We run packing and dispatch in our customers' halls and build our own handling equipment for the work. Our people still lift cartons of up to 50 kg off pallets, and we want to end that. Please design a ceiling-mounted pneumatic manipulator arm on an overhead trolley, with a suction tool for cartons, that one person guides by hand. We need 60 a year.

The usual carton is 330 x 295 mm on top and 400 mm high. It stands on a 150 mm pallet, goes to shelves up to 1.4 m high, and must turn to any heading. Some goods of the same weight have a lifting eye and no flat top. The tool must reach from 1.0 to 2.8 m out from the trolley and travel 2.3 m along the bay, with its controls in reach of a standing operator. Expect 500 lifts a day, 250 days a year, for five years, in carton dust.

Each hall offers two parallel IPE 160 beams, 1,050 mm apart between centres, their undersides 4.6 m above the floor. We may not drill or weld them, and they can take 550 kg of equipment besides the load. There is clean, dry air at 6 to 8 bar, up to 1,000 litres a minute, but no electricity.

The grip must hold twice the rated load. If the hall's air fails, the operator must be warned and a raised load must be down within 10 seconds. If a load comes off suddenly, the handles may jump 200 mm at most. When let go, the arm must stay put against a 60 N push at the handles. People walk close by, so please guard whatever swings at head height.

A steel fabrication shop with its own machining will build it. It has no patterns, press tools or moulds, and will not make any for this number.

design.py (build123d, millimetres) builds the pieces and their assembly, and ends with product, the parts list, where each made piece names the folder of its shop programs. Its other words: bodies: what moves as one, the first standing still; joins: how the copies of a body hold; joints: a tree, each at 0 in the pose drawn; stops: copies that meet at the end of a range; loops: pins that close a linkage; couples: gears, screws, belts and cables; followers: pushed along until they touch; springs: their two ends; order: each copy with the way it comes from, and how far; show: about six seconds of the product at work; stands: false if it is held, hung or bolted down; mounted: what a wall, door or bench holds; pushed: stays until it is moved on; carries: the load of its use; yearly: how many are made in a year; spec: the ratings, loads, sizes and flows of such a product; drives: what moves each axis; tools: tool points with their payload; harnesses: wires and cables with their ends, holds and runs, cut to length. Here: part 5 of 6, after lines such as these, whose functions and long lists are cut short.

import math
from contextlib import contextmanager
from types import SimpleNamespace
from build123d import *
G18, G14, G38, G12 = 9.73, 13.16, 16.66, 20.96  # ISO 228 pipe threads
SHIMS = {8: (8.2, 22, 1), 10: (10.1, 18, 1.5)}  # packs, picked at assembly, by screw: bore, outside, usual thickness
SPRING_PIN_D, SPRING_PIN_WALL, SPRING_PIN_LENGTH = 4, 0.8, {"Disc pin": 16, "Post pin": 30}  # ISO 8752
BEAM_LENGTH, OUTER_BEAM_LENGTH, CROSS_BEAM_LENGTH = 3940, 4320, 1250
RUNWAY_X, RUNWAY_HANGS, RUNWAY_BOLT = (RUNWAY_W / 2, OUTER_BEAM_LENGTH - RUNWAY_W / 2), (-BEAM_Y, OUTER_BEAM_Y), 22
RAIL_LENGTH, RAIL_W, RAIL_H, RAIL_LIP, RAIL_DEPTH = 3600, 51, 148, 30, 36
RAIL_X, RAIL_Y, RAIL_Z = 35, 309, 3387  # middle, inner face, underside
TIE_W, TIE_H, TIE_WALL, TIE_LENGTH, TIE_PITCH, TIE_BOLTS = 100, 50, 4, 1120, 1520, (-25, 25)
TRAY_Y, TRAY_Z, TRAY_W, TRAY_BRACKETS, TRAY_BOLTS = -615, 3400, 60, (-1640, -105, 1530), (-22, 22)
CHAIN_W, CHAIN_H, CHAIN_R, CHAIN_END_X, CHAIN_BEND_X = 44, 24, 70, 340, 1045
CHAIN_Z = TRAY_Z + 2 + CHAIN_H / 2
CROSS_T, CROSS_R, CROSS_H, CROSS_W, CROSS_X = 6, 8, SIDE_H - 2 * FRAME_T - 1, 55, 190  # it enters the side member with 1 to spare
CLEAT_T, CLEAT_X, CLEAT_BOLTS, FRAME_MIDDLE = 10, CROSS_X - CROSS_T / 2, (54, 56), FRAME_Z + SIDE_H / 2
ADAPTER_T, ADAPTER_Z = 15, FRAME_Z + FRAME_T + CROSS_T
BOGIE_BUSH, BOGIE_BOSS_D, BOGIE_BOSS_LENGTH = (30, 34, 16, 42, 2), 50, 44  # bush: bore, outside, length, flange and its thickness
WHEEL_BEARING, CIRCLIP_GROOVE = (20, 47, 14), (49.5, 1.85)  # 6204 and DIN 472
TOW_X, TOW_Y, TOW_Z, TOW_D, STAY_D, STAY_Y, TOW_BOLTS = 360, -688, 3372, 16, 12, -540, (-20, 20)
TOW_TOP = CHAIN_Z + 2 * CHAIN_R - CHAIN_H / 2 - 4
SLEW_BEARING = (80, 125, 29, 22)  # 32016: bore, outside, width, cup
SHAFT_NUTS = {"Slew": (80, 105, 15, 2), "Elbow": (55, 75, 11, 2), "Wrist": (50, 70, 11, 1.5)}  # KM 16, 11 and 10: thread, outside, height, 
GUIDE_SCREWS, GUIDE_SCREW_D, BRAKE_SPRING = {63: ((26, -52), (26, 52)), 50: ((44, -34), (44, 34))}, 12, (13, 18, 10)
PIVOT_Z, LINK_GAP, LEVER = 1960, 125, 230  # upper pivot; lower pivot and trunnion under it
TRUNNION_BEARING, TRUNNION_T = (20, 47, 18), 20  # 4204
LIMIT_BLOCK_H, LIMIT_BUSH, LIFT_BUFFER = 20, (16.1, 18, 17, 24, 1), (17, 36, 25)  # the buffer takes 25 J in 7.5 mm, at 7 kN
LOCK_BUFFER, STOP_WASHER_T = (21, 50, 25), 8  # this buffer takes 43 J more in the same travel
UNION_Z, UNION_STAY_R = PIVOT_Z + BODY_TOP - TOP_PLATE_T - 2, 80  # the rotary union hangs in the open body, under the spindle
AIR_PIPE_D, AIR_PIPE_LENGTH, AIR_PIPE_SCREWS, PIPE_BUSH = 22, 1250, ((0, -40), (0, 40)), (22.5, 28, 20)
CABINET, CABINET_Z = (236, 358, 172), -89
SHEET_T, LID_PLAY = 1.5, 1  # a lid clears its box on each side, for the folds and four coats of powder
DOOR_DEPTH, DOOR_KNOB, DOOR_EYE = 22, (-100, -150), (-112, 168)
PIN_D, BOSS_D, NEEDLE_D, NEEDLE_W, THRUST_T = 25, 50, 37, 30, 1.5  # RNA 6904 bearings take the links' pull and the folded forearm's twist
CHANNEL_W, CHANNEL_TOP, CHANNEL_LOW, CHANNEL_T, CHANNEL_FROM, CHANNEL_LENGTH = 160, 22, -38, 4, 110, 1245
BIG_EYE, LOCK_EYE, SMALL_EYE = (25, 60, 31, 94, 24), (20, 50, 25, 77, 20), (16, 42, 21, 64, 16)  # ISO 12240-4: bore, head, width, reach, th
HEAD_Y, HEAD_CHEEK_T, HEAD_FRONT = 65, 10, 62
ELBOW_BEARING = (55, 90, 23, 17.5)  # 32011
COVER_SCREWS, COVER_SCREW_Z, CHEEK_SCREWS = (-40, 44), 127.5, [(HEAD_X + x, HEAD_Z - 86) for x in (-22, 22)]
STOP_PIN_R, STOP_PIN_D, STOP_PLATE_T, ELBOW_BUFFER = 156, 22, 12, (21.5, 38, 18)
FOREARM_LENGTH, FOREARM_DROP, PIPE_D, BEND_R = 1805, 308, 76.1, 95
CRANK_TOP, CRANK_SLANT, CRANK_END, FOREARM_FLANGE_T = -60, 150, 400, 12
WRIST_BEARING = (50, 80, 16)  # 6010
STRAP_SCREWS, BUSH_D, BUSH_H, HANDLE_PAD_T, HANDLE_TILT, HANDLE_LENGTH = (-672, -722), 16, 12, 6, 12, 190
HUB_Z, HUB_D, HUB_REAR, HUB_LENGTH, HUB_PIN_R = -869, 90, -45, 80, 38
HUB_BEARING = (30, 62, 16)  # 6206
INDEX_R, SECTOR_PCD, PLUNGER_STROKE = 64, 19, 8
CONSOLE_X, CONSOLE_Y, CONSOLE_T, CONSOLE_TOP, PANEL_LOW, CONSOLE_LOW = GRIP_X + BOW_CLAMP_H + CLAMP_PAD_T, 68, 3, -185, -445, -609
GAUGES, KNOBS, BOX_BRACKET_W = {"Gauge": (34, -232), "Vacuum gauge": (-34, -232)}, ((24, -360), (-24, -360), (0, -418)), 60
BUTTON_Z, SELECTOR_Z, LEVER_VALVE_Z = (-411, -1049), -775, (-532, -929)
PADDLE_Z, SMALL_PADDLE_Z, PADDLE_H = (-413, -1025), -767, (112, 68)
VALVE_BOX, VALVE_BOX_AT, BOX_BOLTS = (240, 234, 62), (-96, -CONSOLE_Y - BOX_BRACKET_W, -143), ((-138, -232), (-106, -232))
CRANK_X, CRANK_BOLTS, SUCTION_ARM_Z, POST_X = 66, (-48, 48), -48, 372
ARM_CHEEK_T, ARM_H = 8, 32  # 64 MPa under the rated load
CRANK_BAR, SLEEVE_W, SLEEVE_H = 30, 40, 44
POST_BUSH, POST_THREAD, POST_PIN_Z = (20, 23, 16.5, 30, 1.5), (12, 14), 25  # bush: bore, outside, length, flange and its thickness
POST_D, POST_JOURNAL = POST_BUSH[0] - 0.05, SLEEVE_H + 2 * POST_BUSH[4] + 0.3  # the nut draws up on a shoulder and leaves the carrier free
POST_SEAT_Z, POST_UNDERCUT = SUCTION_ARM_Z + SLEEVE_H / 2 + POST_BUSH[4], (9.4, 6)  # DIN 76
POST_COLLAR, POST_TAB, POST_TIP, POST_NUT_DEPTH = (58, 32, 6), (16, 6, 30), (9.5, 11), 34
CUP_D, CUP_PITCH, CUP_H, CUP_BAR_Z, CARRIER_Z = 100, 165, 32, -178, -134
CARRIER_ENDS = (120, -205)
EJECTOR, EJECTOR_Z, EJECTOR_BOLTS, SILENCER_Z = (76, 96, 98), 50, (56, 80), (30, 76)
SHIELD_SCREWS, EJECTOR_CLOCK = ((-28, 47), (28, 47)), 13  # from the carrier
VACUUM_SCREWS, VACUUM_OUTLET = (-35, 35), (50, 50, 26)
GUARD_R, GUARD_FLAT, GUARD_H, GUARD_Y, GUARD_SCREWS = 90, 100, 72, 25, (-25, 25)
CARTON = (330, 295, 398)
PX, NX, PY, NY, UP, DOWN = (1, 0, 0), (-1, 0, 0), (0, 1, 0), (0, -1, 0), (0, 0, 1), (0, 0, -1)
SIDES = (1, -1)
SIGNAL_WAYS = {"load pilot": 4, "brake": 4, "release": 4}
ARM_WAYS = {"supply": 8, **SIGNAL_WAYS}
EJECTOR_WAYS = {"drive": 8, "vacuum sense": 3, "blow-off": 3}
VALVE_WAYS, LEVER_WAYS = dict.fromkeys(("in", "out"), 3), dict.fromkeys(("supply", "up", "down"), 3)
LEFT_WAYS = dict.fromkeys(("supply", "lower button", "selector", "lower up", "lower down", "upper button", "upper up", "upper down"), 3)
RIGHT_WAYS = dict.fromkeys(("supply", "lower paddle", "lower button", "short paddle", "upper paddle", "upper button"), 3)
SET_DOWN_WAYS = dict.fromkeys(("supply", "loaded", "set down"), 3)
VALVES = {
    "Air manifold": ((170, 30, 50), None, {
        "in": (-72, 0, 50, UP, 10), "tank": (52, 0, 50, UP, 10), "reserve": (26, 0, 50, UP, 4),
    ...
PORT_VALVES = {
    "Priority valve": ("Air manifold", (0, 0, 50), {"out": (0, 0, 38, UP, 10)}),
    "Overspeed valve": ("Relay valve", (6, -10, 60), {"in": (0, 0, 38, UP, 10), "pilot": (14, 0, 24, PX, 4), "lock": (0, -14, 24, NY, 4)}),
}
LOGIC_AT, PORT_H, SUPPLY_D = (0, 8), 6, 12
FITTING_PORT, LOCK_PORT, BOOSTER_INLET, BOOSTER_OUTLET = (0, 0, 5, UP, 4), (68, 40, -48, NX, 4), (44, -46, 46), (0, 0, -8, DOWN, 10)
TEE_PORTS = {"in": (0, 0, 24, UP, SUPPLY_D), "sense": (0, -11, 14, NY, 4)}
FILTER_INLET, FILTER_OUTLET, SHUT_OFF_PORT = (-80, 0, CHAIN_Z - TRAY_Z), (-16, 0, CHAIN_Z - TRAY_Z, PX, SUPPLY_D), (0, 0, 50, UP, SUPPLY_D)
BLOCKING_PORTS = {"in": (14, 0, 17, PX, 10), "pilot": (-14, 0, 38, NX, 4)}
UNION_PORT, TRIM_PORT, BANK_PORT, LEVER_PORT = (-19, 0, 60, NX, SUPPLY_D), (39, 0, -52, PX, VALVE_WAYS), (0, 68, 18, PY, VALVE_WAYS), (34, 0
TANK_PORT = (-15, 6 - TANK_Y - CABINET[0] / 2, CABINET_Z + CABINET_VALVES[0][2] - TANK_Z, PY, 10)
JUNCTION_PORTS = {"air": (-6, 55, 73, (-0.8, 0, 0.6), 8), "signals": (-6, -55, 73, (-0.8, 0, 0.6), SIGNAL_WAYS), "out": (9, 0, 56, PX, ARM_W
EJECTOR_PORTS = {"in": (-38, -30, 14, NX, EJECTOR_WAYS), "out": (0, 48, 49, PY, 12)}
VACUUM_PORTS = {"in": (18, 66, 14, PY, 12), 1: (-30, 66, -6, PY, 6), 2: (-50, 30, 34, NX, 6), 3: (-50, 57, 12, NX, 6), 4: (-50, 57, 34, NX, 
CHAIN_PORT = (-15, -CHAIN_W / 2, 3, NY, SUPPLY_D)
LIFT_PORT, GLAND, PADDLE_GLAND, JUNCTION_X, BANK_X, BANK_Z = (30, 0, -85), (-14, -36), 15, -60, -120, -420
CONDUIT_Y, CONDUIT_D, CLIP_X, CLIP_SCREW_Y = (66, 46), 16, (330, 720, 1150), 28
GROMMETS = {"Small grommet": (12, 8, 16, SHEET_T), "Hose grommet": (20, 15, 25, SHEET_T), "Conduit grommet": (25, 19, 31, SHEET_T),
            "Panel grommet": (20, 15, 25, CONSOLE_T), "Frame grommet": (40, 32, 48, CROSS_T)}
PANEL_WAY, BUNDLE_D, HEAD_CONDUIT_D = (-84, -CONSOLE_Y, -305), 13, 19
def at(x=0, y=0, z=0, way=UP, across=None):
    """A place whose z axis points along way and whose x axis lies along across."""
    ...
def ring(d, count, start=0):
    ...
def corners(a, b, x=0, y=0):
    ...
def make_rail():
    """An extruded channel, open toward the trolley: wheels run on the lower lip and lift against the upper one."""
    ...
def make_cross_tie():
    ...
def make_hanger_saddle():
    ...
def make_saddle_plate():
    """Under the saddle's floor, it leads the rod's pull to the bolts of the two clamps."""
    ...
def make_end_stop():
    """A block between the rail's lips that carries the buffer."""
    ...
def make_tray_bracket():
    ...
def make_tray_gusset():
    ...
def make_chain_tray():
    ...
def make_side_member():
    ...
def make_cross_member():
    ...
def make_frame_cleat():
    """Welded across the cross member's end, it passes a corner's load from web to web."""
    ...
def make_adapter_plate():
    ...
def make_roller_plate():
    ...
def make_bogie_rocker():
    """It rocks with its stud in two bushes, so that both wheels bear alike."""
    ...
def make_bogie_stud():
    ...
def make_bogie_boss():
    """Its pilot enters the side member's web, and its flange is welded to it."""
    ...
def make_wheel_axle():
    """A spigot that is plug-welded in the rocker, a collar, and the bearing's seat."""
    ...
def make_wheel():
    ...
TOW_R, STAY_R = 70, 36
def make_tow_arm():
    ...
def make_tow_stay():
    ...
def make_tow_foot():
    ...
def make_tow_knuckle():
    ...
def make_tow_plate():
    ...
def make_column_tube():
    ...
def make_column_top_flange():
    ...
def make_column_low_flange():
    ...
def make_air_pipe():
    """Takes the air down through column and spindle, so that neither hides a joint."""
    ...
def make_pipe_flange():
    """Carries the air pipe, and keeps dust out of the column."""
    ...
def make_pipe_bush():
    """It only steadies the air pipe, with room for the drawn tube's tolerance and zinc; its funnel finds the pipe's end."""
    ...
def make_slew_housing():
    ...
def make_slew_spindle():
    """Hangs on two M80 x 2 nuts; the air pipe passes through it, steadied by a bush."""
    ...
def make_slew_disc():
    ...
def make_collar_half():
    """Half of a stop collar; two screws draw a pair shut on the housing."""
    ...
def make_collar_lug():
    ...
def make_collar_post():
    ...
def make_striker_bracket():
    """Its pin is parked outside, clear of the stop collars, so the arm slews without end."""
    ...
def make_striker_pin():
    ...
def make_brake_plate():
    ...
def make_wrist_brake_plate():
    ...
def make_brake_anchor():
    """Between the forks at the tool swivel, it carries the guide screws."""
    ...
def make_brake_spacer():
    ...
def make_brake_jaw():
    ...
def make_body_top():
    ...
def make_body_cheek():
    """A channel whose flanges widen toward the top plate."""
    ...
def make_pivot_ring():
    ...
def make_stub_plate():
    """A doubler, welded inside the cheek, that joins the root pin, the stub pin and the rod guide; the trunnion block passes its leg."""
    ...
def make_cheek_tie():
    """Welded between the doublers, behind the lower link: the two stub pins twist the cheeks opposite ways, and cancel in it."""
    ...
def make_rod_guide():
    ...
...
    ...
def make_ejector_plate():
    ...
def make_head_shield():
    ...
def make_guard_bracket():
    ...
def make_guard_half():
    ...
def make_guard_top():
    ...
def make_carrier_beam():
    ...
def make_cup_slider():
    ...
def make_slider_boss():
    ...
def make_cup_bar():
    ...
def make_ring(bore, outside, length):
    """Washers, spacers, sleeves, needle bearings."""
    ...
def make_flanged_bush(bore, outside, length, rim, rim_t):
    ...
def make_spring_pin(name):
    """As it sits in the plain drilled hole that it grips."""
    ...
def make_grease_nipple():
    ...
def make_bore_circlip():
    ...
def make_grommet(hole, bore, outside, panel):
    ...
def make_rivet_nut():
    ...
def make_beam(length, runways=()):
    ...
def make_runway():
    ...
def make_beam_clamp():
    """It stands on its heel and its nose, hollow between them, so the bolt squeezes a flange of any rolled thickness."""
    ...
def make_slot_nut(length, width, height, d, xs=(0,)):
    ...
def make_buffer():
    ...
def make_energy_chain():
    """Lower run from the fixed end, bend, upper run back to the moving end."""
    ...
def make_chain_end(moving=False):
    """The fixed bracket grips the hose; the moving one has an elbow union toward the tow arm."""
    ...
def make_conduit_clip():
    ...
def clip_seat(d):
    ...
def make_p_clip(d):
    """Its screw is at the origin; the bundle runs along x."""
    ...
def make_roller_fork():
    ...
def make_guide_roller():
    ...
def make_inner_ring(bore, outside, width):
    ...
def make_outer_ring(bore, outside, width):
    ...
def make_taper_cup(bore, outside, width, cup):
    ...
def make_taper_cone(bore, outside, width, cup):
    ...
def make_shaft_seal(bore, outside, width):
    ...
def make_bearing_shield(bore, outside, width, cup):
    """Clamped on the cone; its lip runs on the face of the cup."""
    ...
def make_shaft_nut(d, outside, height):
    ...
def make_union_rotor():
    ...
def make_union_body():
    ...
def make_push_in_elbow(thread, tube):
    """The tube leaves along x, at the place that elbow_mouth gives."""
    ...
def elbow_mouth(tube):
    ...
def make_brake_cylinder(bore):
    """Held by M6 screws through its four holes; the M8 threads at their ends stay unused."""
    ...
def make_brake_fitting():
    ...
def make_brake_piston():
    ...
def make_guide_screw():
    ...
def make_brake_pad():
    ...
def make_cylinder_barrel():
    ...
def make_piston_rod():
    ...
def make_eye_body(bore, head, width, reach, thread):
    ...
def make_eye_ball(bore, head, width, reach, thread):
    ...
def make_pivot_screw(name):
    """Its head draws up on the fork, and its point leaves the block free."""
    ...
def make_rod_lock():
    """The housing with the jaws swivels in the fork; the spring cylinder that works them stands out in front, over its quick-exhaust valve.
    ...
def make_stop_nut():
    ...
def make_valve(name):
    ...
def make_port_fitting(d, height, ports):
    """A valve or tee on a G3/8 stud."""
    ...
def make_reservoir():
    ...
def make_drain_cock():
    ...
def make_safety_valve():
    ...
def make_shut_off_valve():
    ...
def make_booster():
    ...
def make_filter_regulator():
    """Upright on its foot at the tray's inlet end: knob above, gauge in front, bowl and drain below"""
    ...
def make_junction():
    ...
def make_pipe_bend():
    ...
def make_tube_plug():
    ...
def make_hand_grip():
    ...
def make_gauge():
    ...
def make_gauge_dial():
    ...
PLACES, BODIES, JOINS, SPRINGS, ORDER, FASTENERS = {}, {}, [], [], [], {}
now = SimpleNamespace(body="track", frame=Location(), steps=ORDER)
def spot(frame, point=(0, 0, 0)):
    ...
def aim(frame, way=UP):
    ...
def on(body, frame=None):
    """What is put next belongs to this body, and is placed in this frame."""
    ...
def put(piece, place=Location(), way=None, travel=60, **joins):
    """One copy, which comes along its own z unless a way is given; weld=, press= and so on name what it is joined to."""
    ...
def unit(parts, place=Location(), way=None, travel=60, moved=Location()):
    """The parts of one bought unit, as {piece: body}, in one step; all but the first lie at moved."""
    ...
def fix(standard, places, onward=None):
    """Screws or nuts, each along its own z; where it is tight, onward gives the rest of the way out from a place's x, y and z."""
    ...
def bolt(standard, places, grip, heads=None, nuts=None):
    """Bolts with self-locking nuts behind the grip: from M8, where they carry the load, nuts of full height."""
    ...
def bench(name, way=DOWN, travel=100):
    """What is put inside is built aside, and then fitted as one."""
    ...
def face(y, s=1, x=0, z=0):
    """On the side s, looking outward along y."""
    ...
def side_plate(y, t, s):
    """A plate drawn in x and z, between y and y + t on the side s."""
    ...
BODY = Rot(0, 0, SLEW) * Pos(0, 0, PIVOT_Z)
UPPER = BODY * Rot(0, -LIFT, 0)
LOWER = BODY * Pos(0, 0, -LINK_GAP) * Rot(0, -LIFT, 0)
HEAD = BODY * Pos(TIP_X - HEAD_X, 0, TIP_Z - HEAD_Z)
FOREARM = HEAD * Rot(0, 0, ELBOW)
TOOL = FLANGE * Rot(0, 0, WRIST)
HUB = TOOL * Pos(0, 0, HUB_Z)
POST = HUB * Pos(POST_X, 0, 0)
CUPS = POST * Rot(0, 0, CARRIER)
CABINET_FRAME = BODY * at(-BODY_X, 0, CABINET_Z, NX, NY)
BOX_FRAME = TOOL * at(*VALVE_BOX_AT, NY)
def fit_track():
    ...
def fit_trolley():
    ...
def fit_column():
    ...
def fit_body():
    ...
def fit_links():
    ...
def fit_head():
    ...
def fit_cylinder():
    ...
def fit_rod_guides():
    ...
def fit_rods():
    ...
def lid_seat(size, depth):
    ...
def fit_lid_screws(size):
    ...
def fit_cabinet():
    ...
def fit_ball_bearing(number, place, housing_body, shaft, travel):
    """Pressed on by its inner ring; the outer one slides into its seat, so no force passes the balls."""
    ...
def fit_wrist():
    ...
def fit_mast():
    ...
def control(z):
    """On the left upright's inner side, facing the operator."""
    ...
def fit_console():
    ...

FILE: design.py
def fit_suction_head():
    width, collar_z = HUB_BEARING[2], POST_SEAT_Z - POST_JOURNAL - POST_COLLAR[2]
    on("tool", HUB)
    JOINS.append([*fix("ISO2338 8x20", [at(HUB_REAR + 12, 0, -HUB_PIN_R, NX)]), "Head hub-1", "press"])
    unit({"Plunger body": None, "Plunger pin": "plunger"}, PLUNGER)
    on("suction head")
    with bench("head crank", PX):
        shaft = put("Head shaft", at(HUB_REAR, 0, 0, PX))
        bar = put("Crank bar", Pos(CRANK_X, 0, 0), PX, weld=shaft)
        put("Hand grip", at(CRANK_X, 0, -69, DOWN), travel=130, press=put("Crank handle", at(CRANK_X, 0, -63, DOWN), weld=bar))
        fit_ball_bearing(6206, at(HUB_REAR + HUB_LENGTH, 0, 0, NX), "tool", shaft, 90)
        put("Hub spacer", at(HUB_REAR + HUB_LENGTH - width, 0, 0, NX), travel=80)
    fit_ball_bearing(6206, at(HUB_REAR + width, 0, 0, NX), "tool", shaft, 30)
    put("Shim ring", at(HUB_REAR, 0, 0, NX), travel=20)
    JOINS.extend([dowel, shaft, "press"] for dowel in fix("ISO2338 6x16", [at(HUB_REAR + 8, *p, NX) for p in ring(SECTOR_PCD, 4, 45)]))
    put("Index sector", at(HUB_REAR - 8, 0, 0, PX), NX, 20)
    put("Large washer", at(HUB_REAR - 8, 0, 0, NX))
    fix("ISO4762 M8x20", [at(HUB_REAR - 10, 0, 0, NX)])
    with bench("suction arm", PX):
        arm = put("Suction arm", Pos(POST_X - SLEEVE_W / 2, 0, SUCTION_ARM_Z))
        for s in SIDES:
            put("Arm cheek", Pos(CRANK_X, 0, 0) * side_plate(ARM_H / 2, ARM_CHEEK_T, s), (0, s, 0), weld=arm)
        on("suction head", POST)
        sleeve = put("Post sleeve", Pos(0, 0, SUCTION_ARM_Z), PX, weld=arm)
        put("Post tab", Pos(0, SLEEVE_W / 2, collar_z + 0.5), PY, weld=sleeve)
        for s in SIDES:
            put("Post bush", at(0, 0, SUCTION_ARM_Z + s * SLEEVE_H / 2, (0, 0, s)), press=sleeve)
        with bench("cup carrier"):
            on("carrier", CUPS)
            post = put("Head post", Pos(0, 0, POST_SEAT_Z), weld=put("Carrier beam", Pos(0, 0, CARRIER_Z)))
            put("Post collar", Pos(0, 0, collar_z), travel=90, weld=post)
            for e in SIDES:
                x = e * CUP_PITCH / 2
                with bench("front cups" if e > 0 else "rear cups", (e, 0, 0), 170):
                    slider = put("Cup slider", Pos(x, 0, CUP_BAR_Z + 45))
                    put("Cup bar", Pos(x, 0, CUP_BAR_Z), DOWN, weld=slider)
                    put("Slider boss", Pos(x, 0, CUP_BAR_Z + 70), weld=slider)
                    for s in SIDES:
                        unit({"Cup stem": None, "Suction cup": None}, Pos(x, s * CUP_PITCH / 2, CUP_BAR_Z), DOWN)
                        put("Cup elbow", cup_elbow(e, s))
                fix("ISO4026 M8x25", [Pos(x, 0, CARRIER_Z + 45)])
                fix("ISO4035 M8", [Pos(x, 0, CUP_BAR_Z + 70 + BUSH_H)])
            for e, x in zip(SIDES, CARRIER_ENDS):
                put("Carrier plug", at(x, 0, CARRIER_Z, (e, 0, 0)), press="Carrier beam-1")
            put("Vacuum unit", Pos(0, 0, CARRIER_Z), PY)
            fix("ISO4762 M5x12", [at(x, 17, CARRIER_Z, NY) for x in VACUUM_SCREWS], lambda *_: [(0, -50, 0)])
            put("Silencer", Pos(0, 0, CARRIER_Z) * at(*VACUUM_OUTLET, PX))
        on("suction head", POST)
        put("Star knob", at(POST_D / 2 + 16, 0, SUCTION_ARM_Z, PX))
        on("carrier", CUPS * Rot(0, 0, EJECTOR_CLOCK))
        put("Post pin", face(SPRING_PIN_LENGTH["Post pin"] / 2, 1, 0, POST_SEAT_Z + POST_PIN_Z), press=[post, put("Post nut", Pos(0, 0, POST_SEAT_Z))])
        put("Ejector plate", Pos(0, 0, EJECTOR_Z - 14))
        fix("ISO7380 M6x16", [Pos(s * 18, 0, EJECTOR_Z - 8) for s in SIDES])
        for p in corners(*EJECTOR_BOLTS):
            put("Ejector spacer", Pos(*p, EJECTOR_Z - 8))
        put("Ejector", Pos(0, 0, EJECTOR_Z))
        fix("ISO4762 M6x25", [at(*p, EJECTOR_Z - 14, DOWN) for p in corners(*EJECTOR_BOLTS)])
        for z in SILENCER_Z:
            put("Silencer", at(-8, -EJECTOR[1] / 2, EJECTOR_Z + z, NY))
        put("Head shield", at(EJECTOR[0] / 2, 0, EJECTOR_Z, PX))
        fix("ISO7380 M6x12", [at(EJECTOR[0] / 2 + 3, y, EJECTOR_Z + z, PX) for y, z in SHIELD_SCREWS])
        top = EJECTOR_Z + EJECTOR[2]
        put("Guard bracket", Pos(0, GUARD_Y, top))
        fix("ISO7380 M6x16", [Pos(s * 22, 0, top + 4) for s in SIDES])
        on("carrier", now.frame * Pos(0, GUARD_Y, top + 22))
        with bench("guard", UP):
            first = put("Guard half")
            put("Guard top", Pos(0, 0, GUARD_H), weld=[first, put("Guard half", Rot(0, 0, 180), NY, weld=first)])
        fix("ISO7380 M4x6", [at(s * GUARD_R, y, 14, (s, 0, 0)) for s in SIDES for y in GUARD_SCREWS])
    on("suction head", HUB)
    for z in CRANK_BOLTS:
        for s in SIDES:
            put("Arm shim pack", face(CRANK_BAR / 2, s, CRANK_X, z), (0, 0, math.copysign(1, z)), 30)
        bolt("ISO4762 M8x60", [face(ARM_H / 2 + ARM_CHEEK_T, 1, CRANK_X, z)], ARM_H + 2 * ARM_CHEEK_T)


def cup_elbow(e, s):
    return at(e * CUP_PITCH / 2, s * CUP_PITCH / 2, CUP_BAR_Z + 20, UP, NX)


def fit_covers():
    on("body", CABINET_FRAME)
    with bench("door", UP):
        seat = lid_seat(CABINET, DOOR_DEPTH)
        put("Door eye", seat * at(*DOOR_EYE, 0, PX, DOWN), UP, weld=put("Cabinet door", seat))
        put("Door knob", seat * at(*DOOR_KNOB, 0, DOWN))
        fix("ISO7380 M5x10", [seat * Pos(*DOOR_KNOB, SHEET_T)])
    fit_lid_screws(CABINET)
    on("tool", BOX_FRAME)
    put("Valve box lid", lid_seat(VALVE_BOX, 82), UP)
    fit_lid_screws(VALVE_BOX)
    on("head", HEAD)
    with bench("elbow cover", PX, 180):
        band = put("Cover band")
        for s in SIDES:
            put("Cover side", side_plate(HEAD_Y, SHEET_T, s), (0, s, 0), weld=band)
    fix("ISO7380 M5x8", [face(HEAD_Y + SHEET_T, s, x, COVER_SCREW_Z) for s in SIDES for x in COVER_SCREWS])
    on("carrier", CUPS)
    put("Carton", Pos(-20, 14, CUP_BAR_Z - CUP_H - CARTON[2] / 2), DOWN)


SUPPLY_ELBOW, UNION_SEAT = Pos(0, 0, UNION_Z + AIR_PIPE_LENGTH), at(0, 0, UNION_Z - PIVOT_Z, DOWN)
PLUNGER = at(HUB_REAR + 10, 0, -INDEX_R, PX)

for fit in (fit_track, fit_trolley, fit_column, fit_body, fit_links, fit_head, fit_rod_guides, fit_cylinder, fit_rods, fit_cabinet,
            fit_wrist, fit_mast, fit_console, fit_suction_head, fit_covers):
    fit()


# ---------------------------------------------------------------- air lines
# There is no electric part. One supply: the hall's air at 6 to 8 bar, up to 1000 litres a minute, boosted to 8 bar; 50 kg floats at 5.8 bar.
#   hall > shut-off and dump valve > filter-regulator > energy chain > tow arm > air pipe > rotary union > feed tee > booster
#   booster > check valve and manifold > reservoir, with its 9 bar safety valve, gauge and dump cock
#   manifold > priority valve > overspeed valve > relay valve > blocking valve, in the lift cylinder's port: a burst hose or a lost pilot shuts it
#   manifold > no-load and full-load regulators > load selector > pilot of the relay valve
#   manifold > arm conduit > forearm > logic block > ejector with check valve > vacuum filter > four cups
#   ejector > logic block (vacuum sense), and logic block > ejector (blow-off, which opens the quick-release valve)
#   logic block > buttons, lever valves, paddles, knobs, the load-setting regulator and the set-down valve > logic block > gauges
#   load pilot: logic block > load selector (the set pressure while loaded, more or less by the levers)
#   loaded: with the first knob at cups, while the vacuum holds; at hook, which shuts the ejector off, from the selector until both buttons of one height release
#   brake: logic block, behind a check valve > three calipers (paddle let go)
#   release: logic block (paddle held or set-down, and no vacuum lost under load) > low-air valve > overspeed valve > rod lock, which its springs shut
#   manifold > low-air valve > pilot of the blocking valve; feed tee > low-air valve's whistle
# The lift draws the reservoir down to 6.5 bar only; the rest is the grip's, which uses 125 litres a minute. If the supply fails at that worst
# moment, the whistle sounds at once. At 6 bar, 3 s later, the set-down valve lowers the load, which is down from the top by 7 s.
# The blocking valve and the rod lock shut at 4.5 bar, after 11.5 s, and the vacuum stays whole down to 3.5 bar, for 17 s.
# If cups or hook lose 50 kg, the overspeed valve trips at 0.55 m/s and the rod lock grips 0.1 s later: the handles rise 160 mm.

CUT = {  # free lengths from hold to hold
    "Hall air": (64,), "Supply": (2101, 1645), "Column air": (160, 150, 150, 75, 720), "Feed": (153,), "Boosted air": (113,), "Reserve air": (86,),
    "Supply sense": (380,), "Reserve sense": (285,), "Blocking pilot": (325,), "Relay air": (310,), "Relay pilot": (130,), "Cylinder air": (340,),
    "Slew brake": (575,), "Lock release": (555,), "No-load air": (125,), "No-load pressure": (110,), "Load air": (125,), "Load pressure": (110,),
    "Arm air": (570, 391, 431, 538), "Arm signals": (545, 391, 430, 575, 110, 215, 225),
    "Elbow brake": (215,), "Forearm": (2705, 365, 252), "Wrist brake": (675,), "Left controls": (545,),
    "Right controls": (250,), "Upper paddles": (217,), "Lower paddles": (120,), "Ejector air": (605, 910, 370), "Vacuum": (380,),
    "Upper buttons": (31, 226, 110), "Lower buttons": (64, 103, 110), "Cup 1": (145,), "Cup 2": (330,), "Cup 3": (220,), "Cup 4": (330,),
    "Panel": (210, 240, 180, 195, 150, 215, 465, 425), "Lock pilot": (105,), "Set-down": (110,),
}


def frame_of(name):
    piece, _, number = name.rpartition("-")
    return PLACES[piece][int(number) - 1]


def mouth(name, x, y, z, way, tube=0):
    """Where a tube enters that copy; a push-in port stands out from the face."""
    return {"on": name, "by": "fitting", "at": spot(frame_of(name), Vector(x, y, z) + Vector(way) * PORT_H * bool(tube)), "out": aim(frame_of(name), way)}


def valve_port(name, which, number=1):
    return mouth(f"{name}-{number}", *{**VALVES, **PORT_VALVES}[name][2][which])


def junction(which):
    return mouth("Tube junction-1", *JUNCTION_PORTS[which])


def hold(frame, point, along, **how):
    return {**how, "at": spot(frame, point), "along": aim(frame, along)}


def via(frame, *points):
    return [spot(frame, p) for p in points]


def harness(name, after, tubes, *runs, colour="black"):
    """Each run lists ends, holds and points in turn, and then its cover; tubes are (diameter, end, end)."""
    ends, holds, lengths, laid = {}, {}, list(CUT.get(name, ())), []

    def key(stop):
        table, letter = (ends, "e") if "out" in stop else (holds, "h")
        found = next((k for k, known in table.items() if known is stop), f"{letter}{len(table) + 1}")
        table[found] = stop
        return found

    for run in runs:
        cover, run = (run[-1], run[:-1]) if isinstance(run[-1], str) else ("", run)
        way = []
        for stop in run[:-1]:
            way += [key(stop), lengths.pop(0) if lengths else 0] if isinstance(stop, dict) else [stop]
        laid.append({"via": way + [key(run[-1])], **({"chain": True} if cover == "chain" else {"cover": cover} if cover else {})})
    cables = [{"kind": f"PU hose {d}x{BORE[d]} {colour}", "d": d, "from": key(a), "to": key(b)} for d, a, b in tubes]
    return {"name": name, "after": after, "ends": ends, "holds": holds, "runs": laid, "cables": cables}


def hose(name, after, tubes, *run, colour="black"):
    """One tube from port to port, or the ways of a coupling, each to the socket of its own number."""
    last = run[-2] if isinstance(run[-1], str) else run[-1]
    return harness(name, after, [(d, run[0], last) for d in (tubes.values() if isinstance(tubes, dict) else [tubes])], run, colour=colour)


def onward_ways(ways, count):
    """Inside each control's box, behind its gland, the last ways end on the valve and the supply is teed; these go on."""
    return dict(list(ways.items())[:count])


BORE, CONDUIT = {3: 2, 4: 2.5, 6: 4, 8: 5.5, 10: 7, 12: 9}, "conduit 12"


def supply_lines():
    hall, beside = Location(), TOW_X + (TOW_D + SUPPLY_D + 1) / 2
    inlet = mouth("Filter regulator-1", *FILTER_OUTLET)
    main = {"by": "open", "at": [RAIL_X - RAIL_LENGTH / 2 - 200, TRAY_Y, CHAIN_Z], "out": PX}
    fixed, moving = hold(hall, (CHAIN_END_X - 15, TRAY_Y, CHAIN_Z), PX, by="Chain end-1"), mouth("Moving chain end-1", 0, 0, 0, PX)
    down = [
        mouth("Moving chain end-1", *CHAIN_PORT), *via(hall, (322, TOW_Y - 5, TOW_TOP + 14), (338, TOW_Y - 34, TOW_TOP - 26)),
        hold(hall, (TOW_X, TOW_Y + TOW_X - beside, TOW_Z + TOW_R + 10), DOWN, tie="Tow arm-1"), *via(hall, (TOW_X + 11, TOW_Y + 12, TOW_Z + 12)),
        hold(hall, (beside, TOW_Y + TOW_R + 10, TOW_Z), PY, tie="Tow arm-1"), *via(hall, (beside + 9, STAY_Y, TOW_Z)),
        *[hold(hall, (beside, y, TOW_Z), PY, tie="Tow arm-1") for y in (-460, -385)],
        *via(hall, (beside + 6, -250, TOW_Z - 14), (350, -120, TOW_Z - 38), (300, -30, TOW_Z + 20), (CROSS_X + 30, 0, FRAME_MIDDLE),
             (CROSS_X - 30, 0, FRAME_MIDDLE)), mouth("Supply elbow-1", *elbow_mouth(SUPPLY_D), PX)]
    return [
        hose("Hall air", "@tow frame", SUPPLY_D, main, mouth("Shut-off valve-1", *SHUT_OFF_PORT)),
        harness("Supply", "@tow frame", [(SUPPLY_D, inlet, moving)], [inlet, fixed], [fixed, moving, "chain"]),
        hose("Column air", "@slewing swivel", SUPPLY_D, *down),
        hose("Feed", "@cabinet", SUPPLY_D, mouth("Union body-1", *UNION_PORT), *via(BODY, (-68, 7, 168), (-115, 32, 143)), mouth("Feed tee-1", *TEE_PORTS["in"])),
    ]

def cabinet_lines():
    box, manifold, watch, fuse = CABINET_FRAME, "Air manifold", "Low-air valve", "Overspeed valve"
    lines = [
        ("Boosted air", 10, mouth("Booster-1", *BOOSTER_OUTLET), *via(box, (-80, 122, 114)), valve_port(manifold, "in")),
        ("Reserve air", 10, valve_port(manifold, "tank"), *via(box, (67, 105, 95)), mouth("Reservoir-1", *TANK_PORT)),
        ("Relay air", 10, valve_port("Priority valve", "out"), *via(box, (-3, 88, 142), (-20, -10, 156), (-44, -98, 150)), valve_port(fuse, "in")),
        ("Supply sense", 4, mouth("Feed tee-1", *TEE_PORTS["sense"]), *via(box, (-39, 168, 74), (-36, 85, 92), (-10, 10, 118), (32, -70, 105)), valve_port(watch, "sense")),
        ("Reserve sense", 4, valve_port(manifold, "reserve"), *via(box, (45, 80, 105), (98, 10, 100), (88, -70, 80)), valve_port(watch, "reserve")),
        ("Relay pilot", 4, valve_port("Load selector", "out"), *via(box, (-16, -58, 80), (-42, -73, 100)), valve_port("Relay valve", "pilot")),
        ("Cylinder air", 10, valve_port("Relay valve", "out"), *via(BODY, (-134, 68, -295), (-90, 95, -335), (-10, 110, -335), (36, 70, -328)),
         mouth("Blocking valve-1", *BLOCKING_PORTS["in"])),
        ("Blocking pilot", 4, valve_port(watch, "pilot"), *via(BODY, (-114, -46, -300), (-80, -60, -365), (-10, -75, -375), (40, -55, -355)),
         mouth("Blocking valve-1", *BLOCKING_PORTS["pilot"])),
        ("Slew brake", 4, valve_port("Brake distributor", "slew"), *via(box, (10, -130, 110), (30, 0, 145), (30, 150, 140), (30, 210, 140)),
         *via(BODY, (-252, -10, 195)), mouth("Brake fitting-1", *FITTING_PORT)),
        ("Lock pilot", 4, valve_port(watch, "lock"), *via(box, (30, -136, 80), (0, -120, 86)), valve_port(fuse, "pilot")),
        ("Lock release", 4, valve_port(fuse, "lock"), *via(box, (-35, -164, 84), (30, -166, 62), (66, -152, 36), (69, -168, 16)),
         *via(BODY, (-114, -70, -283), (-80, -104, -298), (60, -112, -296)), mouth("Rod lock-1", *LOCK_PORT)),
    ]
    for k, (which, name, s) in enumerate((("low", "No-load", -1), ("high", "Load", 1)), 1):
        lines += [(f"{name} air", 4, valve_port(manifold, which), *via(box, (s * 66, 66, 45), (s * 66, 48, 85)), valve_port("Balance regulator", "in", k)),
                  (f"{name} pressure", 4, valve_port("Balance regulator", "out", k), *via(box, (s * 46, -32, 90)), valve_port("Load selector", which))]
    return [hose(name, "@cabinet", *rest) for name, *rest in lines]


def arm_lines():
    def along_arm(y, arch):
        clips = [hold(LOWER, (x, y, CHANNEL_TOP + CONDUIT_D / 2 + 2), PX, by=f"Conduit clip-{k + 1}") for k, x in enumerate(CLIP_X)]
        return [*via(BODY, (10, y - 20, -74)), *clips, *via(UPPER, *arch)]

    pilot, brake, signals = valve_port("Load selector", "pilot"), valve_port("Brake distributor", "in"), junction("signals")
    release, fork = valve_port("Low-air valve", "release"), hold(CABINET_FRAME, (24, 25, 45), UP)
    top, logic = junction("out"), valve_port("Logic block", "arm")
    return [
        hose("Arm air", "@cabinet", 8, valve_port("Air manifold", "tool"), *via(CABINET_FRAME, (-24, 42, 34), (-24, 25, -10)),
             *along_arm(CONDUIT_Y[0], ((1250, 66, -50), (1300, 60, 60), (1365, 55, 100), (1450, 55, 52))), junction("air"), CONDUIT),
        harness("Arm signals", "@cabinet", [(d, signals, end) for d, end in zip(SIGNAL_WAYS.values(), (pilot, brake, release))],
                [fork, *via(CABINET_FRAME, (24, 25, -15)), *along_arm(CONDUIT_Y[1], ((1205, 52, -68), (1250, 56, 15), (1300, 20, 88), (1375, -40, 100), (1450, -55, 52))), signals, CONDUIT],
                [fork, *via(CABINET_FRAME, (17, -8, 80)), pilot], [fork, *via(CABINET_FRAME, (20, 0, 98), (6, -80, 85)), brake],
                [fork, *via(CABINET_FRAME, (30, 0, 110), (55, -65, 112)), release]),
        hose("Elbow brake", "@elbow head", 4, junction("brake"), *via(HEAD, (-114, -42, 162), (-168, -10, 117), (-191, -2, 84)),
             mouth("Brake fitting-2", *FITTING_PORT)),
        harness("Forearm", "@console", [(d, top, logic) for d in ARM_WAYS.values()], [
            top, *via(HEAD, (-14, 0, 190), (0, 0, 150), (0, 0, -40)),
            *via(FOREARM, (3, 0, -125), (30, 0, -184), (122, 0, -277), (185, 0, -305), (CRANK_END, 0, -FOREARM_DROP), (FOREARM_LENGTH - BEND_R, 0, -FOREARM_DROP), (FOREARM_LENGTH - 28, 0, -FOREARM_DROP - 28)),
            *via(TOOL, (0, 0, 0), (0, 0, -200), (35, 0, -243)), hold(frame_of("Tube clip-2"), clip_seat(BUNDLE_D), PX, by="Tube clip-2"),
            *via(TOOL, (170, 5, -230), (212, -5, -256), (165, -28, -282)),
            hold(frame_of("Tube clip-1"), clip_seat(BUNDLE_D), NX, by="Tube clip-1"), *via(TOOL, (-34, -66, -298), (-38, -128, -304), (-41, -156, -262)), logic]),
    ]


def tool_lines():
    def gland(number, s):
        return mouth(f"Control box-{number}", GLAND[0], s * 54, GLAND[1], (0, s, 0))

    def paddle_gland(name, s):
        return mouth(name, PADDLE_GLAND, 0, s * (PADDLE_H["Small" in name] / 2 + 24), (0, 0, s))

    lines = [
        hose("Left controls", "@console", LEFT_WAYS, valve_port("Logic block", "left"),
             *via(TOOL, (-245, -150, -135), (-268, -100, -136), (-240, 20, -150), (-175, 120, -235)), gland(1, 1), CONDUIT),
        hose("Right controls", "@console", RIGHT_WAYS, valve_port("Logic block", "right"),
             *via(TOOL, (-252, -156, -182), (-252, -160, -230), (-222, -165, -285)), paddle_gland("Paddle base-1", 1), CONDUIT),
        hose("Wrist brake", "@console", 4, valve_port("Logic block", "brake"),
             *via(TOOL, (-131, -156, -268), (-95, -160, -335), (0, -130, -330), (150, -50, -290), (205, -10, -250), (170, 0, -190)), mouth("Brake fitting-3", *FITTING_PORT)),
        hose("Set-down", "@console", SET_DOWN_WAYS, valve_port("Logic block", "set-down"), *via(BOX_FRAME, (0, 48, 84)), valve_port("Set-down valve", "logic")),
        hose("Upper paddles", "@console", onward_ways(RIGHT_WAYS, 4), paddle_gland("Paddle base-1", -1), paddle_gland("Small paddle base-1", 1), CONDUIT),
        hose("Lower paddles", "@console", onward_ways(RIGHT_WAYS, 3), paddle_gland("Small paddle base-1", -1), paddle_gland("Paddle base-2", 1), CONDUIT),
        hose("Ejector air", "@suction arm", EJECTOR_WAYS, valve_port("Logic block", "head"),
             *via(TOOL, (-250, -150, -101), (-272, -95, -106), (-215, 40, -126), (-100, 90, -215)),
             hold(frame_of("Console clip-1"), clip_seat(HEAD_CONDUIT_D), NX, by="Console clip-1"),
             *via(TOOL, (-57, 78, -520), (-60, 20, -640), (-118, -48, -740), (-122, -62, -830), (-50, -66, -880), (100, -62, -890)),
             hold(HUB, (190, -25, SUCTION_ARM_Z + 14), PX, tie="Suction arm-1"), *via(HUB, (245, -90, -10), (255, -95, 55)),
             mouth("Ejector-1", *EJECTOR_PORTS["in"]), "conduit 14"),
        hose("Vacuum", "@suction arm", 12, mouth("Ejector-1", *EJECTOR_PORTS["out"]), *via(HUB, (385, 130, 70), (398, 178, -20), (410, 140, -105)),
             mouth("Vacuum unit-1", *VACUUM_PORTS["in"])),
    ]
    for k, (name, above, below, onward) in enumerate((("Upper buttons", 1, 3, 5), ("Lower buttons", 3, 2, 2))):
        z, a, b, lever = LEVER_VALVE_Z[k], gland(above, -1), gland(below, 1), mouth(f"Lever valve-{k + 1}", *LEVER_PORT)
        fork = hold(TOOL * control(z), (GLAND[0], 36, GLAND[1]), NY)
        lines.append(harness(name, "@console", [(d, a, b) for d in onward_ways(LEFT_WAYS, onward).values()] + [(d, a, lever) for d in LEVER_WAYS.values()],
                             [a, fork, CONDUIT], [fork, b, CONDUIT], [fork, *via(TOOL * control(z), (0, 4, -56), (24, 0, -60)), lever]))
    loops = (
        ((-25, 110, -8), (10, 112, -10), (35, 86, -10)),
        ((-100, 22, 56), (-120, -25, 60), (-75, -55, 25), (10, -80, -6)),
        ((-110, 57, 30), (-165, 68, 30), (-150, 82, -8)),
        ((-115, 50, 58), (-175, 0, 62), (-185, -60, 25), (-145, -82, -8)),
    )
    for k, points in enumerate(loops, 1):
        lines.append(hose(f"Cup {k}", "@suction arm", 6, mouth("Vacuum unit-1", *VACUUM_PORTS[k]), *via(CUPS * Pos(0, 0, CARRIER_Z), *points),
                          mouth(f"Cup elbow-{k}", *elbow_mouth(6), PX), colour="blue"))
    logic, fork = valve_port("Logic block", "panel"), hold(TOOL, (PANEL_WAY[0], 22 - CONSOLE_Y, PANEL_WAY[2]), PY)
    branches = [[fork, *via(TOOL, (-105, y + 8, -268), (-165, y, z - 3)), mouth(f"{name}-1", 0, 0, -12, DOWN)] for name, (y, z) in GAUGES.items()]
    branches += [[fork, *via(TOOL, (-100, y + 8, z + 22)), mouth(f"Panel knob-{k}", 0, 0, -40, DOWN)] for k, (y, z) in enumerate(KNOBS, 1)]
    branches += [[fork, *via(TOOL, (-60, -25, -350), (-100, -20, -600), (-150, 0, -665)), mouth("Trim regulator-1", *TRIM_PORT)],
                 [fork, *via(TOOL, (-60, 10, -350), (-85, 30, -520), (-100, 55, -570), (-118, 84, -545)), mouth("Valve bank-1", *BANK_PORT)]]
    tubes = [(3, logic, run[-1]) for run in branches + branches[len(GAUGES):]]  # one to a gauge, two to a valve
    return lines + [harness("Panel", "@handles", tubes, [logic, *via(TOOL, (-86, -156, -262), (-84, -130, -302)), fork], *branches)]


HARNESSES = supply_lines() + cabinet_lines() + arm_lines() + tool_lines()


def placed(piece, shape):
    return [place * shape for place in PLACES[piece]]


if __name__ == "__main__":
    assembly = Compound(children=[
        *placed("Hanger saddle", make_hanger_saddle()),  # Hanger saddle
        *placed("Saddle plate", make_saddle_plate()),  # Saddle plate
        *placed("Rail", make_rail()),  # Rail
        *placed("Cross tie", make_cross_tie()),  # Cross tie
        *placed("Tray bracket", make_tray_bracket()),  # Tray bracket
        *placed("Tray gusset", make_tray_gusset()),  # Tray gusset
        *placed("Chain tray", make_chain_tray()),  # Chain tray
        *placed("Adapter plate", make_adapter_plate()),  # Adapter plate
        *placed("Cross member", make_cross_member()),  # Cross member
        *placed("Frame cleat", make_frame_cleat()),  # Frame cleat
        *placed("Side member", make_side_member()),  # Side member
        *placed("Bogie boss", make_bogie_boss()),  # Bogie boss
        *placed("Roller plate", make_roller_plate()),  # Roller plate
        *placed("Bogie rocker", make_bogie_rocker()),  # Bogie rocker
        *placed("Bogie stud", make_bogie_stud()),  # Bogie stud
        *placed("Wheel axle", make_wheel_axle()),  # Wheel axle
        *placed("Wheel", make_wheel()),  # Wheel
        *placed("Air pipe", make_air_pipe()),  # Air pipe
        *placed("Pipe flange", make_pipe_flange()),  # Pipe flange
        *placed("End stop", make_end_stop()),  # End stop
        *placed("Tow arm", make_tow_arm()),  # Tow arm
        *placed("Tow knuckle", make_tow_knuckle()),  # Tow knuckle
        *placed("Tow stay", make_tow_stay()),  # Tow stay
        *placed("Tow foot", make_tow_foot()),  # Tow foot
        *placed("Tow plate", make_tow_plate()),  # Tow plate
        *placed("Column tube", make_column_tube()),  # Column tube
        *placed("Column top flange", make_column_top_flange()),  # Column top flange
        *placed("Column low flange", make_column_low_flange()),  # Column low flange
        *placed("Slew housing", make_slew_housing()),  # Slew housing
        *placed("Slew spindle", make_slew_spindle()),  # Slew spindle
        *placed("Pipe bush", make_pipe_bush()),  # Pipe bush
        *placed("Slew disc", make_slew_disc()),  # Slew disc
        *placed("Collar half", make_collar_half()),  # Collar half
        *placed("Collar lug", make_collar_lug()),  # Collar lug
        *placed("Collar post", make_collar_post()),  # Collar post
        *placed("Body top", make_body_top()),  # Body top
        *placed("Body cheek", make_body_cheek()),  # Body cheek
        *placed("Pivot ring", make_pivot_ring()),  # Pivot ring
        *placed("Stub plate", make_stub_plate()),  # Stub plate
        *placed("Rod guide", make_rod_guide()),  # Rod guide
        *placed("Lock fork", make_lock_fork()),  # Lock fork
        *placed("Lock rib", make_lock_rib()),  # Lock rib
        *placed("Cheek tie", make_cheek_tie()),  # Cheek tie
        *placed("Striker bracket", make_striker_bracket()),  # Striker bracket
        *placed("Striker pin", make_striker_pin()),  # Striker pin
        *placed("Brake plate", make_brake_plate()),  # Brake plate
        *placed("Brake spacer", make_brake_spacer()),  # Brake spacer
        *placed("Brake jaw", make_brake_jaw()),  # Brake jaw
        *placed("Arm tube", make_arm_tube()),  # Arm tube
        *placed("Root boss", make_root_boss()),  # Root boss
        *placed("Tip boss", make_tip_boss()),  # Tip boss
        *placed("Cross bar", make_cross_bar()),  # Cross bar
        *placed("Arm cap", make_arm_cap()),  # Arm cap
        *placed("Cylinder lug", make_cylinder_lug()),  # Cylinder lug
        *placed("Root pin", make_root_pin()),  # Root pin
        *placed("Pin washer", make_pin_washer()),  # Pin washer
        *placed("Link channel", make_link_channel()),  # Link channel
        *placed("Root ear", make_root_ear()),  # Root ear
        *placed("Ear boss", make_ear_boss()),  # Ear boss
        *placed("Tip ear", make_tip_ear()),  # Tip ear
        *placed("Stub pin", make_stub_pin()),  # Stub pin
        *placed("Head base", make_head_base()),  # Head base
        *placed("Elbow housing", make_elbow_housing()),  # Elbow housing
        *placed("Head deck", make_head_deck()),  # Head deck
        *placed("Head cheek", make_head_cheek()),  # Head cheek
        *placed("Elbow spindle", make_elbow_spindle()),  # Elbow spindle
        *placed("Elbow disc", make_elbow_disc()),  # Elbow disc
        *placed("Stirrup bar", make_stirrup_bar()),  # Stirrup bar
        *placed("Elbow stop pin", make_elbow_stop_pin()),  # Elbow stop pin
        *placed("Stirrup strap", make_stirrup_strap()),  # Stirrup strap
        *placed("Forearm flange", make_forearm_flange()),  # Forearm flange
        *placed("Stop plate", make_stop_plate()),  # Stop plate
        *placed("Crank root", make_crank_root()),  # Crank root
        *placed("Crank slant", make_crank_slant()),  # Crank slant
        *placed("Crank run", make_crank_run()),  # Crank run
        *placed("Forearm tube", make_forearm_tube()),  # Forearm tube
        *placed("Tool flange", make_tool_flange()),  # Tool flange
        *placed("Forearm pad", make_forearm_pad()),  # Forearm pad
        *placed("Bend pad", make_bend_pad()),  # Bend pad
        *placed("Outer root pad", make_outer_root_pad()),  # Outer root pad
        *placed("Inner root pad", make_inner_root_pad()),  # Inner root pad
        *placed("Outer slant pad", make_outer_slant_pad()),  # Outer slant pad
        *placed("Inner slant pad", make_inner_slant_pad()),  # Inner slant pad
        *placed("Outer run pad", make_outer_run_pad()),  # Outer run pad
        *placed("Inner run pad", make_inner_run_pad()),  # Inner run pad
        *placed("Upper tip pin", make_upper_tip_pin()),  # Upper tip pin
        *placed("Lower tip pin", make_lower_tip_pin()),  # Lower tip pin
        *placed("Trunnion block", make_trunnion_block()),  # Trunnion block
        *placed("Rod pin", make_rod_pin()),  # Rod pin
        *placed("Limit block", make_limit_block()),  # Limit block
        *placed("Limit rod", make_limit_rod()),  # Limit rod
        *placed("Brake rod", make_brake_rod()),  # Brake rod
        *placed("Stop washer", make_stop_washer()),  # Stop washer
        *placed("Cabinet", make_cabinet()),  # Cabinet
        *placed("Wrist housing", make_wrist_housing()),  # Wrist housing
        *placed("Stop block", make_stop_block()),  # Stop block
        *placed("Wrist cushion", make_wrist_cushion()),  # Wrist cushion
        *placed("Wrist stop ring", make_wrist_stop_ring()),  # Wrist stop ring
        *placed("Stop pad", make_stop_pad()),  # Stop pad
        *placed("Wrist shaft", make_wrist_shaft()),  # Wrist shaft
        *placed("Wrist spacer", make_wrist_spacer()),  # Wrist spacer
        *placed("Wrist disc", make_wrist_disc()),  # Wrist disc
        *placed("Wrist stop arm", make_wrist_stop_arm()),  # Wrist stop arm
        *placed("Wrist stop pin", make_wrist_stop_pin()),  # Wrist stop pin
        *placed("Mast tube", make_mast_tube()),  # Mast tube
        *placed("Head hub", make_head_hub()),  # Head hub
        *placed("Plunger lug", make_plunger_lug()),  # Plunger lug
        *placed("Tapped boss", make_tapped_boss()),  # Tapped boss
        *placed("Mast cap", make_mast_cap()),  # Mast cap
        *placed("Mast gusset", make_mast_gusset()),  # Mast gusset
        *placed("Mast shelf", make_mast_shelf()),  # Mast shelf
        *placed("Chain lug", make_chain_lug()),  # Chain lug
        *placed("Mast neck", make_mast_neck()),  # Mast neck
        *placed("Mast platform", make_mast_platform()),  # Mast platform
        *placed("Mast socket", make_mast_socket()),  # Mast socket
        *placed("Brake fork", make_brake_fork()),  # Brake fork
        *placed("Brake anchor", make_brake_anchor()),  # Brake anchor
        *placed("Wrist brake plate", make_wrist_brake_plate()),  # Wrist brake plate
        *placed("Chain strap", make_chain_strap()),  # Chain strap
        *placed("Handle pad", make_handle_pad()),  # Handle pad
        *placed("Strap handle", make_strap_handle()),  # Strap handle
        *placed("Console", make_console()),  # Console
        *placed("Console side", make_console_side()),  # Console side
        *placed("Console back", make_console_back()),  # Console back
        *placed("Console base", make_console_base()),  # Console base
        *placed("Box bracket", make_box_bracket()),  # Box bracket
        *placed("Valve box", make_valve_box()),  # Valve box
        *placed("Box strap", make_box_strap()),  # Box strap
        *placed("Handle tie", make_handle_tie()),  # Handle tie
        *placed("Left upright", make_left_upright()),  # Left upright
        *placed("Right upright", make_right_upright()),  # Right upright
        *placed("Handle foot", make_handle_foot()),  # Handle foot
        *placed("Handle bow", make_handle_bow()),  # Handle bow
        *placed("Clamp pad", make_clamp_pad()),  # Clamp pad
        *placed("Mast clamp", make_mast_clamp()),  # Mast clamp
        *placed("Head shaft", make_head_shaft()),  # Head shaft
        *placed("Hub spacer", make_hub_spacer()),  # Hub spacer
        *placed("Crank bar", make_crank_bar()),  # Crank bar
        *placed("Crank handle", make_crank_handle()),  # Crank handle
        *placed("Index sector", make_index_sector()),  # Index sector
        *placed("Suction arm", make_suction_arm()),  # Suction arm
        *placed("Arm cheek", make_arm_cheek()),  # Arm cheek
        *placed("Post sleeve", make_post_sleeve()),  # Post sleeve
        *placed("Carrier beam", make_carrier_beam()),  # Carrier beam
        *placed("Head post", make_head_post()),  # Head post
        *placed("Post collar", make_post_collar()),  # Post collar
        *placed("Post tab", make_post_tab()),  # Post tab
        *placed("Cup slider", make_cup_slider()),  # Cup slider
        *placed("Cup bar", make_cup_bar()),  # Cup bar
        *placed("Slider boss", make_slider_boss()),  # Slider boss
        *placed("Post nut", make_post_nut()),  # Post nut
        *placed("Ejector plate", make_ejector_plate()),  # Ejector plate
        *placed("Head shield", make_head_shield()),  # Head shield
        *placed("Guard bracket", make_guard_bracket()),  # Guard bracket
        *placed("Guard half", make_guard_half()),  # Guard half
        *placed("Guard top", make_guard_top()),  # Guard top
        *placed("Cabinet door", make_cabinet_door()),  # Cabinet door
        *placed("Door eye", make_door_eye()),  # Door eye
        *placed("Valve box lid", make_valve_box_lid()),  # Valve box lid
        *placed("Cover band", make_cover_band()),  # Cover band
        *placed("Cover side", make_cover_side()),  # Cover side
        *placed("Hall beam", make_beam(BEAM_LENGTH)),  # Hall beam
        *placed("Outer hall beam", make_beam(OUTER_BEAM_LENGTH, RUNWAY_X)),  # Outer hall beam
        *placed("Hall cross beam", make_beam(CROSS_BEAM_LENGTH)),  # Hall cross beam
        *placed("Hall runway", make_runway()),  # Hall runway
        *placed("Beam clamp", make_beam_clamp()),  # Beam clamp
        *placed("Tie nut", make_slot_nut(80, 24, 12, 10, TIE_BOLTS)),  # Tie nut
        *placed("Tie sleeve", make_ring(10.5, 18, TIE_H - 2 * TIE_WALL)),  # Tie sleeve
        *placed("Hanger sleeve", make_ring(17, 28, TIE_H - 2 * TIE_WALL)),  # Hanger sleeve
        *placed("Side nut", make_slot_nut(24, 16, 6, 8)),  # Side nut
        *placed("Filter regulator", make_filter_regulator()),  # Filter regulator
        *placed("Shut-off valve", make_shut_off_valve()),  # Shut-off valve
        *placed("Frame grommet", make_grommet(*GROMMETS["Frame grommet"])),  # Frame grommet
        *placed("Frame sleeve", make_ring(13, 25, CROSS_H - 2 * CROSS_T - ADAPTER_T)),  # Frame sleeve
        *placed("Bogie bush", make_flanged_bush(*BOGIE_BUSH)),  # Bogie bush
        *placed("6204 outer ring", make_outer_ring(*WHEEL_BEARING)),  # 6204 outer ring
        *placed("6204 inner ring", make_inner_ring(*WHEEL_BEARING)),  # 6204 inner ring
        *placed("Bore circlip", make_bore_circlip()),  # Bore circlip
        *placed("Large washer", make_ring(8.4, 24, 2)),  # Large washer
        *placed("Roller fork", make_roller_fork()),  # Roller fork
        *placed("Guide roller", make_guide_roller()),  # Guide roller
        *placed("Supply elbow", make_push_in_elbow(G38, SUPPLY_D)),  # Supply elbow
        *placed("Buffer", make_buffer()),  # Buffer
        *placed("Chain end", make_chain_end()),  # Chain end
        *placed("Moving chain end", make_chain_end(moving=True)),  # Moving chain end
        *placed("Energy chain", make_energy_chain()),  # Energy chain
        *placed("Tube plug", make_tube_plug()),  # Tube plug
        *placed("Slew bearing cup", make_taper_cup(*SLEW_BEARING)),  # Slew bearing cup
        *placed("Slew bearing cone", make_taper_cone(*SLEW_BEARING)),  # Slew bearing cone
        *placed("Slew seal", make_shaft_seal(100, SLEW_BEARING[1], 12)),  # Slew seal
        *placed("Slew nut", make_shaft_nut(*SHAFT_NUTS["Slew"][:3])),  # Slew nut
        *placed("Grease nipple", make_grease_nipple()),  # Grease nipple
        *placed("Union rotor", make_union_rotor()),  # Union rotor
        *placed("Union body", make_union_body()),  # Union body
        *placed("Brake spring", make_ring(*BRAKE_SPRING)),  # Brake spring
        *placed("Shim pack", make_ring(*SHIMS[10])),  # Shim pack
        *placed("Brake cylinder", make_brake_cylinder(63)),  # Brake cylinder
        *placed("Brake piston", make_brake_piston()),  # Brake piston
        *placed("Brake fitting", make_brake_fitting()),  # Brake fitting
        *placed("Brake pad", make_brake_pad()),  # Brake pad
        *placed("Guide screw", make_guide_screw()),  # Guide screw
        *placed("Needle bearing", make_ring(PIN_D + 0.03, NEEDLE_D, NEEDLE_W)),  # Needle bearing
        *placed("Thrust washer", make_ring(PIN_D + 1, 44, THRUST_T)),  # Thrust washer
        *placed("Conduit clip", make_conduit_clip()),  # Conduit clip
        *placed("Tube junction", make_junction()),  # Tube junction
        *placed("Elbow bearing cup", make_taper_cup(*ELBOW_BEARING)),  # Elbow bearing cup
        *placed("Elbow bearing cone", make_taper_cone(*ELBOW_BEARING)),  # Elbow bearing cone
        *placed("Elbow seal", make_shaft_seal(70, ELBOW_BEARING[1], 10)),  # Elbow seal
        *placed("Elbow shield", make_bearing_shield(*ELBOW_BEARING)),  # Elbow shield
        *placed("Elbow nut", make_shaft_nut(*SHAFT_NUTS["Elbow"][:3])),  # Elbow nut
        *placed("Elbow buffer", make_ring(*ELBOW_BUFFER)),  # Elbow buffer
        *placed("Pipe bend", make_pipe_bend()),  # Pipe bend
        *placed("Cylinder barrel", make_cylinder_barrel()),  # Cylinder barrel
        *placed("Piston rod", make_piston_rod()),  # Piston rod
        *placed("Rod eye", make_eye_body(*BIG_EYE)),  # Rod eye
        *placed("Rod eye ball", make_eye_ball(*BIG_EYE)),  # Rod eye ball
        *placed("Blocking valve", make_port_fitting(28, 48, BLOCKING_PORTS)),  # Blocking valve

        *placed("4204 outer ring", make_outer_ring(*TRUNNION_BEARING)),  # 4204 outer ring
        *placed("4204 inner ring", make_inner_ring(*TRUNNION_BEARING)),  # 4204 inner ring
        *placed("Limit bush", make_flanged_bush(*LIMIT_BUSH)),  # Limit bush
        *placed("Lift buffer", make_ring(*LIFT_BUFFER)),  # Lift buffer
        *placed("Pivot screw", make_pivot_screw("limit")),  # Pivot screw
        *placed("Small eye", make_eye_body(*SMALL_EYE)),  # Small eye
        *placed("Small eye ball", make_eye_ball(*SMALL_EYE)),  # Small eye ball
        *placed("Stop nut", make_stop_nut()),  # Stop nut
        *placed("Rod lock", make_rod_lock()),  # Rod lock
        *placed("Lock buffer", make_ring(*LOCK_BUFFER)),  # Lock buffer
        *placed("Lock screw", make_pivot_screw("lock")),  # Lock screw
        *placed("Lock eye", make_eye_body(*LOCK_EYE)),  # Lock eye
        *placed("Lock eye ball", make_eye_ball(*LOCK_EYE)),  # Lock eye ball
        *placed("Hose grommet", make_grommet(*GROMMETS["Hose grommet"])),  # Hose grommet
        *placed("Conduit grommet", make_grommet(*GROMMETS["Conduit grommet"])),  # Conduit grommet
        *placed("Small grommet", make_grommet(*GROMMETS["Small grommet"])),  # Small grommet
        *placed("Rivet nut", make_rivet_nut()),  # Rivet nut
        *placed("Air manifold", make_valve("Air manifold")),  # Air manifold
        *placed("Balance regulator", make_valve("Balance regulator")),  # Balance regulator
        *placed("Load selector", make_valve("Load selector")),  # Load selector
        *placed("Relay valve", make_valve("Relay valve")),  # Relay valve
        *placed("Low-air valve", make_valve("Low-air valve")),  # Low-air valve
        *placed("Brake distributor", make_valve("Brake distributor")),  # Brake distributor
        *placed("Booster", make_booster()),  # Booster
        *placed("Reservoir", make_reservoir()),  # Reservoir
        *placed("Drain cock", make_drain_cock()),  # Drain cock
        *placed("Safety valve", make_safety_valve()),  # Safety valve
        *placed("Tank gauge", make_gauge()),  # Tank gauge
        *placed("Tank gauge dial", make_gauge_dial()),  # Tank gauge dial
        *placed("Feed tee", make_port_fitting(22, 24, TEE_PORTS)),  # Feed tee
        *placed("Priority valve", make_port_fitting(28, 38, PORT_VALVES["Priority valve"][2])),  # Priority valve
        *placed("Overspeed valve", make_port_fitting(28, 38, PORT_VALVES["Overspeed valve"][2])),  # Overspeed valve
        *placed("6010 outer ring", make_outer_ring(*WRIST_BEARING)),  # 6010 outer ring
        *placed("6010 inner ring", make_inner_ring(*WRIST_BEARING)),  # 6010 inner ring
        *placed("Wrist nut", make_shaft_nut(*SHAFT_NUTS["Wrist"][:3])),  # Wrist nut
        *placed("Disc pin", make_spring_pin("Disc pin")),  # Disc pin
        *placed("Tube clip", make_p_clip(BUNDLE_D)),  # Tube clip
        *placed("Wrist brake cylinder", make_brake_cylinder(50)),  # Wrist brake cylinder
        *placed("Wrist brake piston", make_brake_piston()),  # Wrist brake piston
        *placed("Hand grip", make_hand_grip()),  # Hand grip
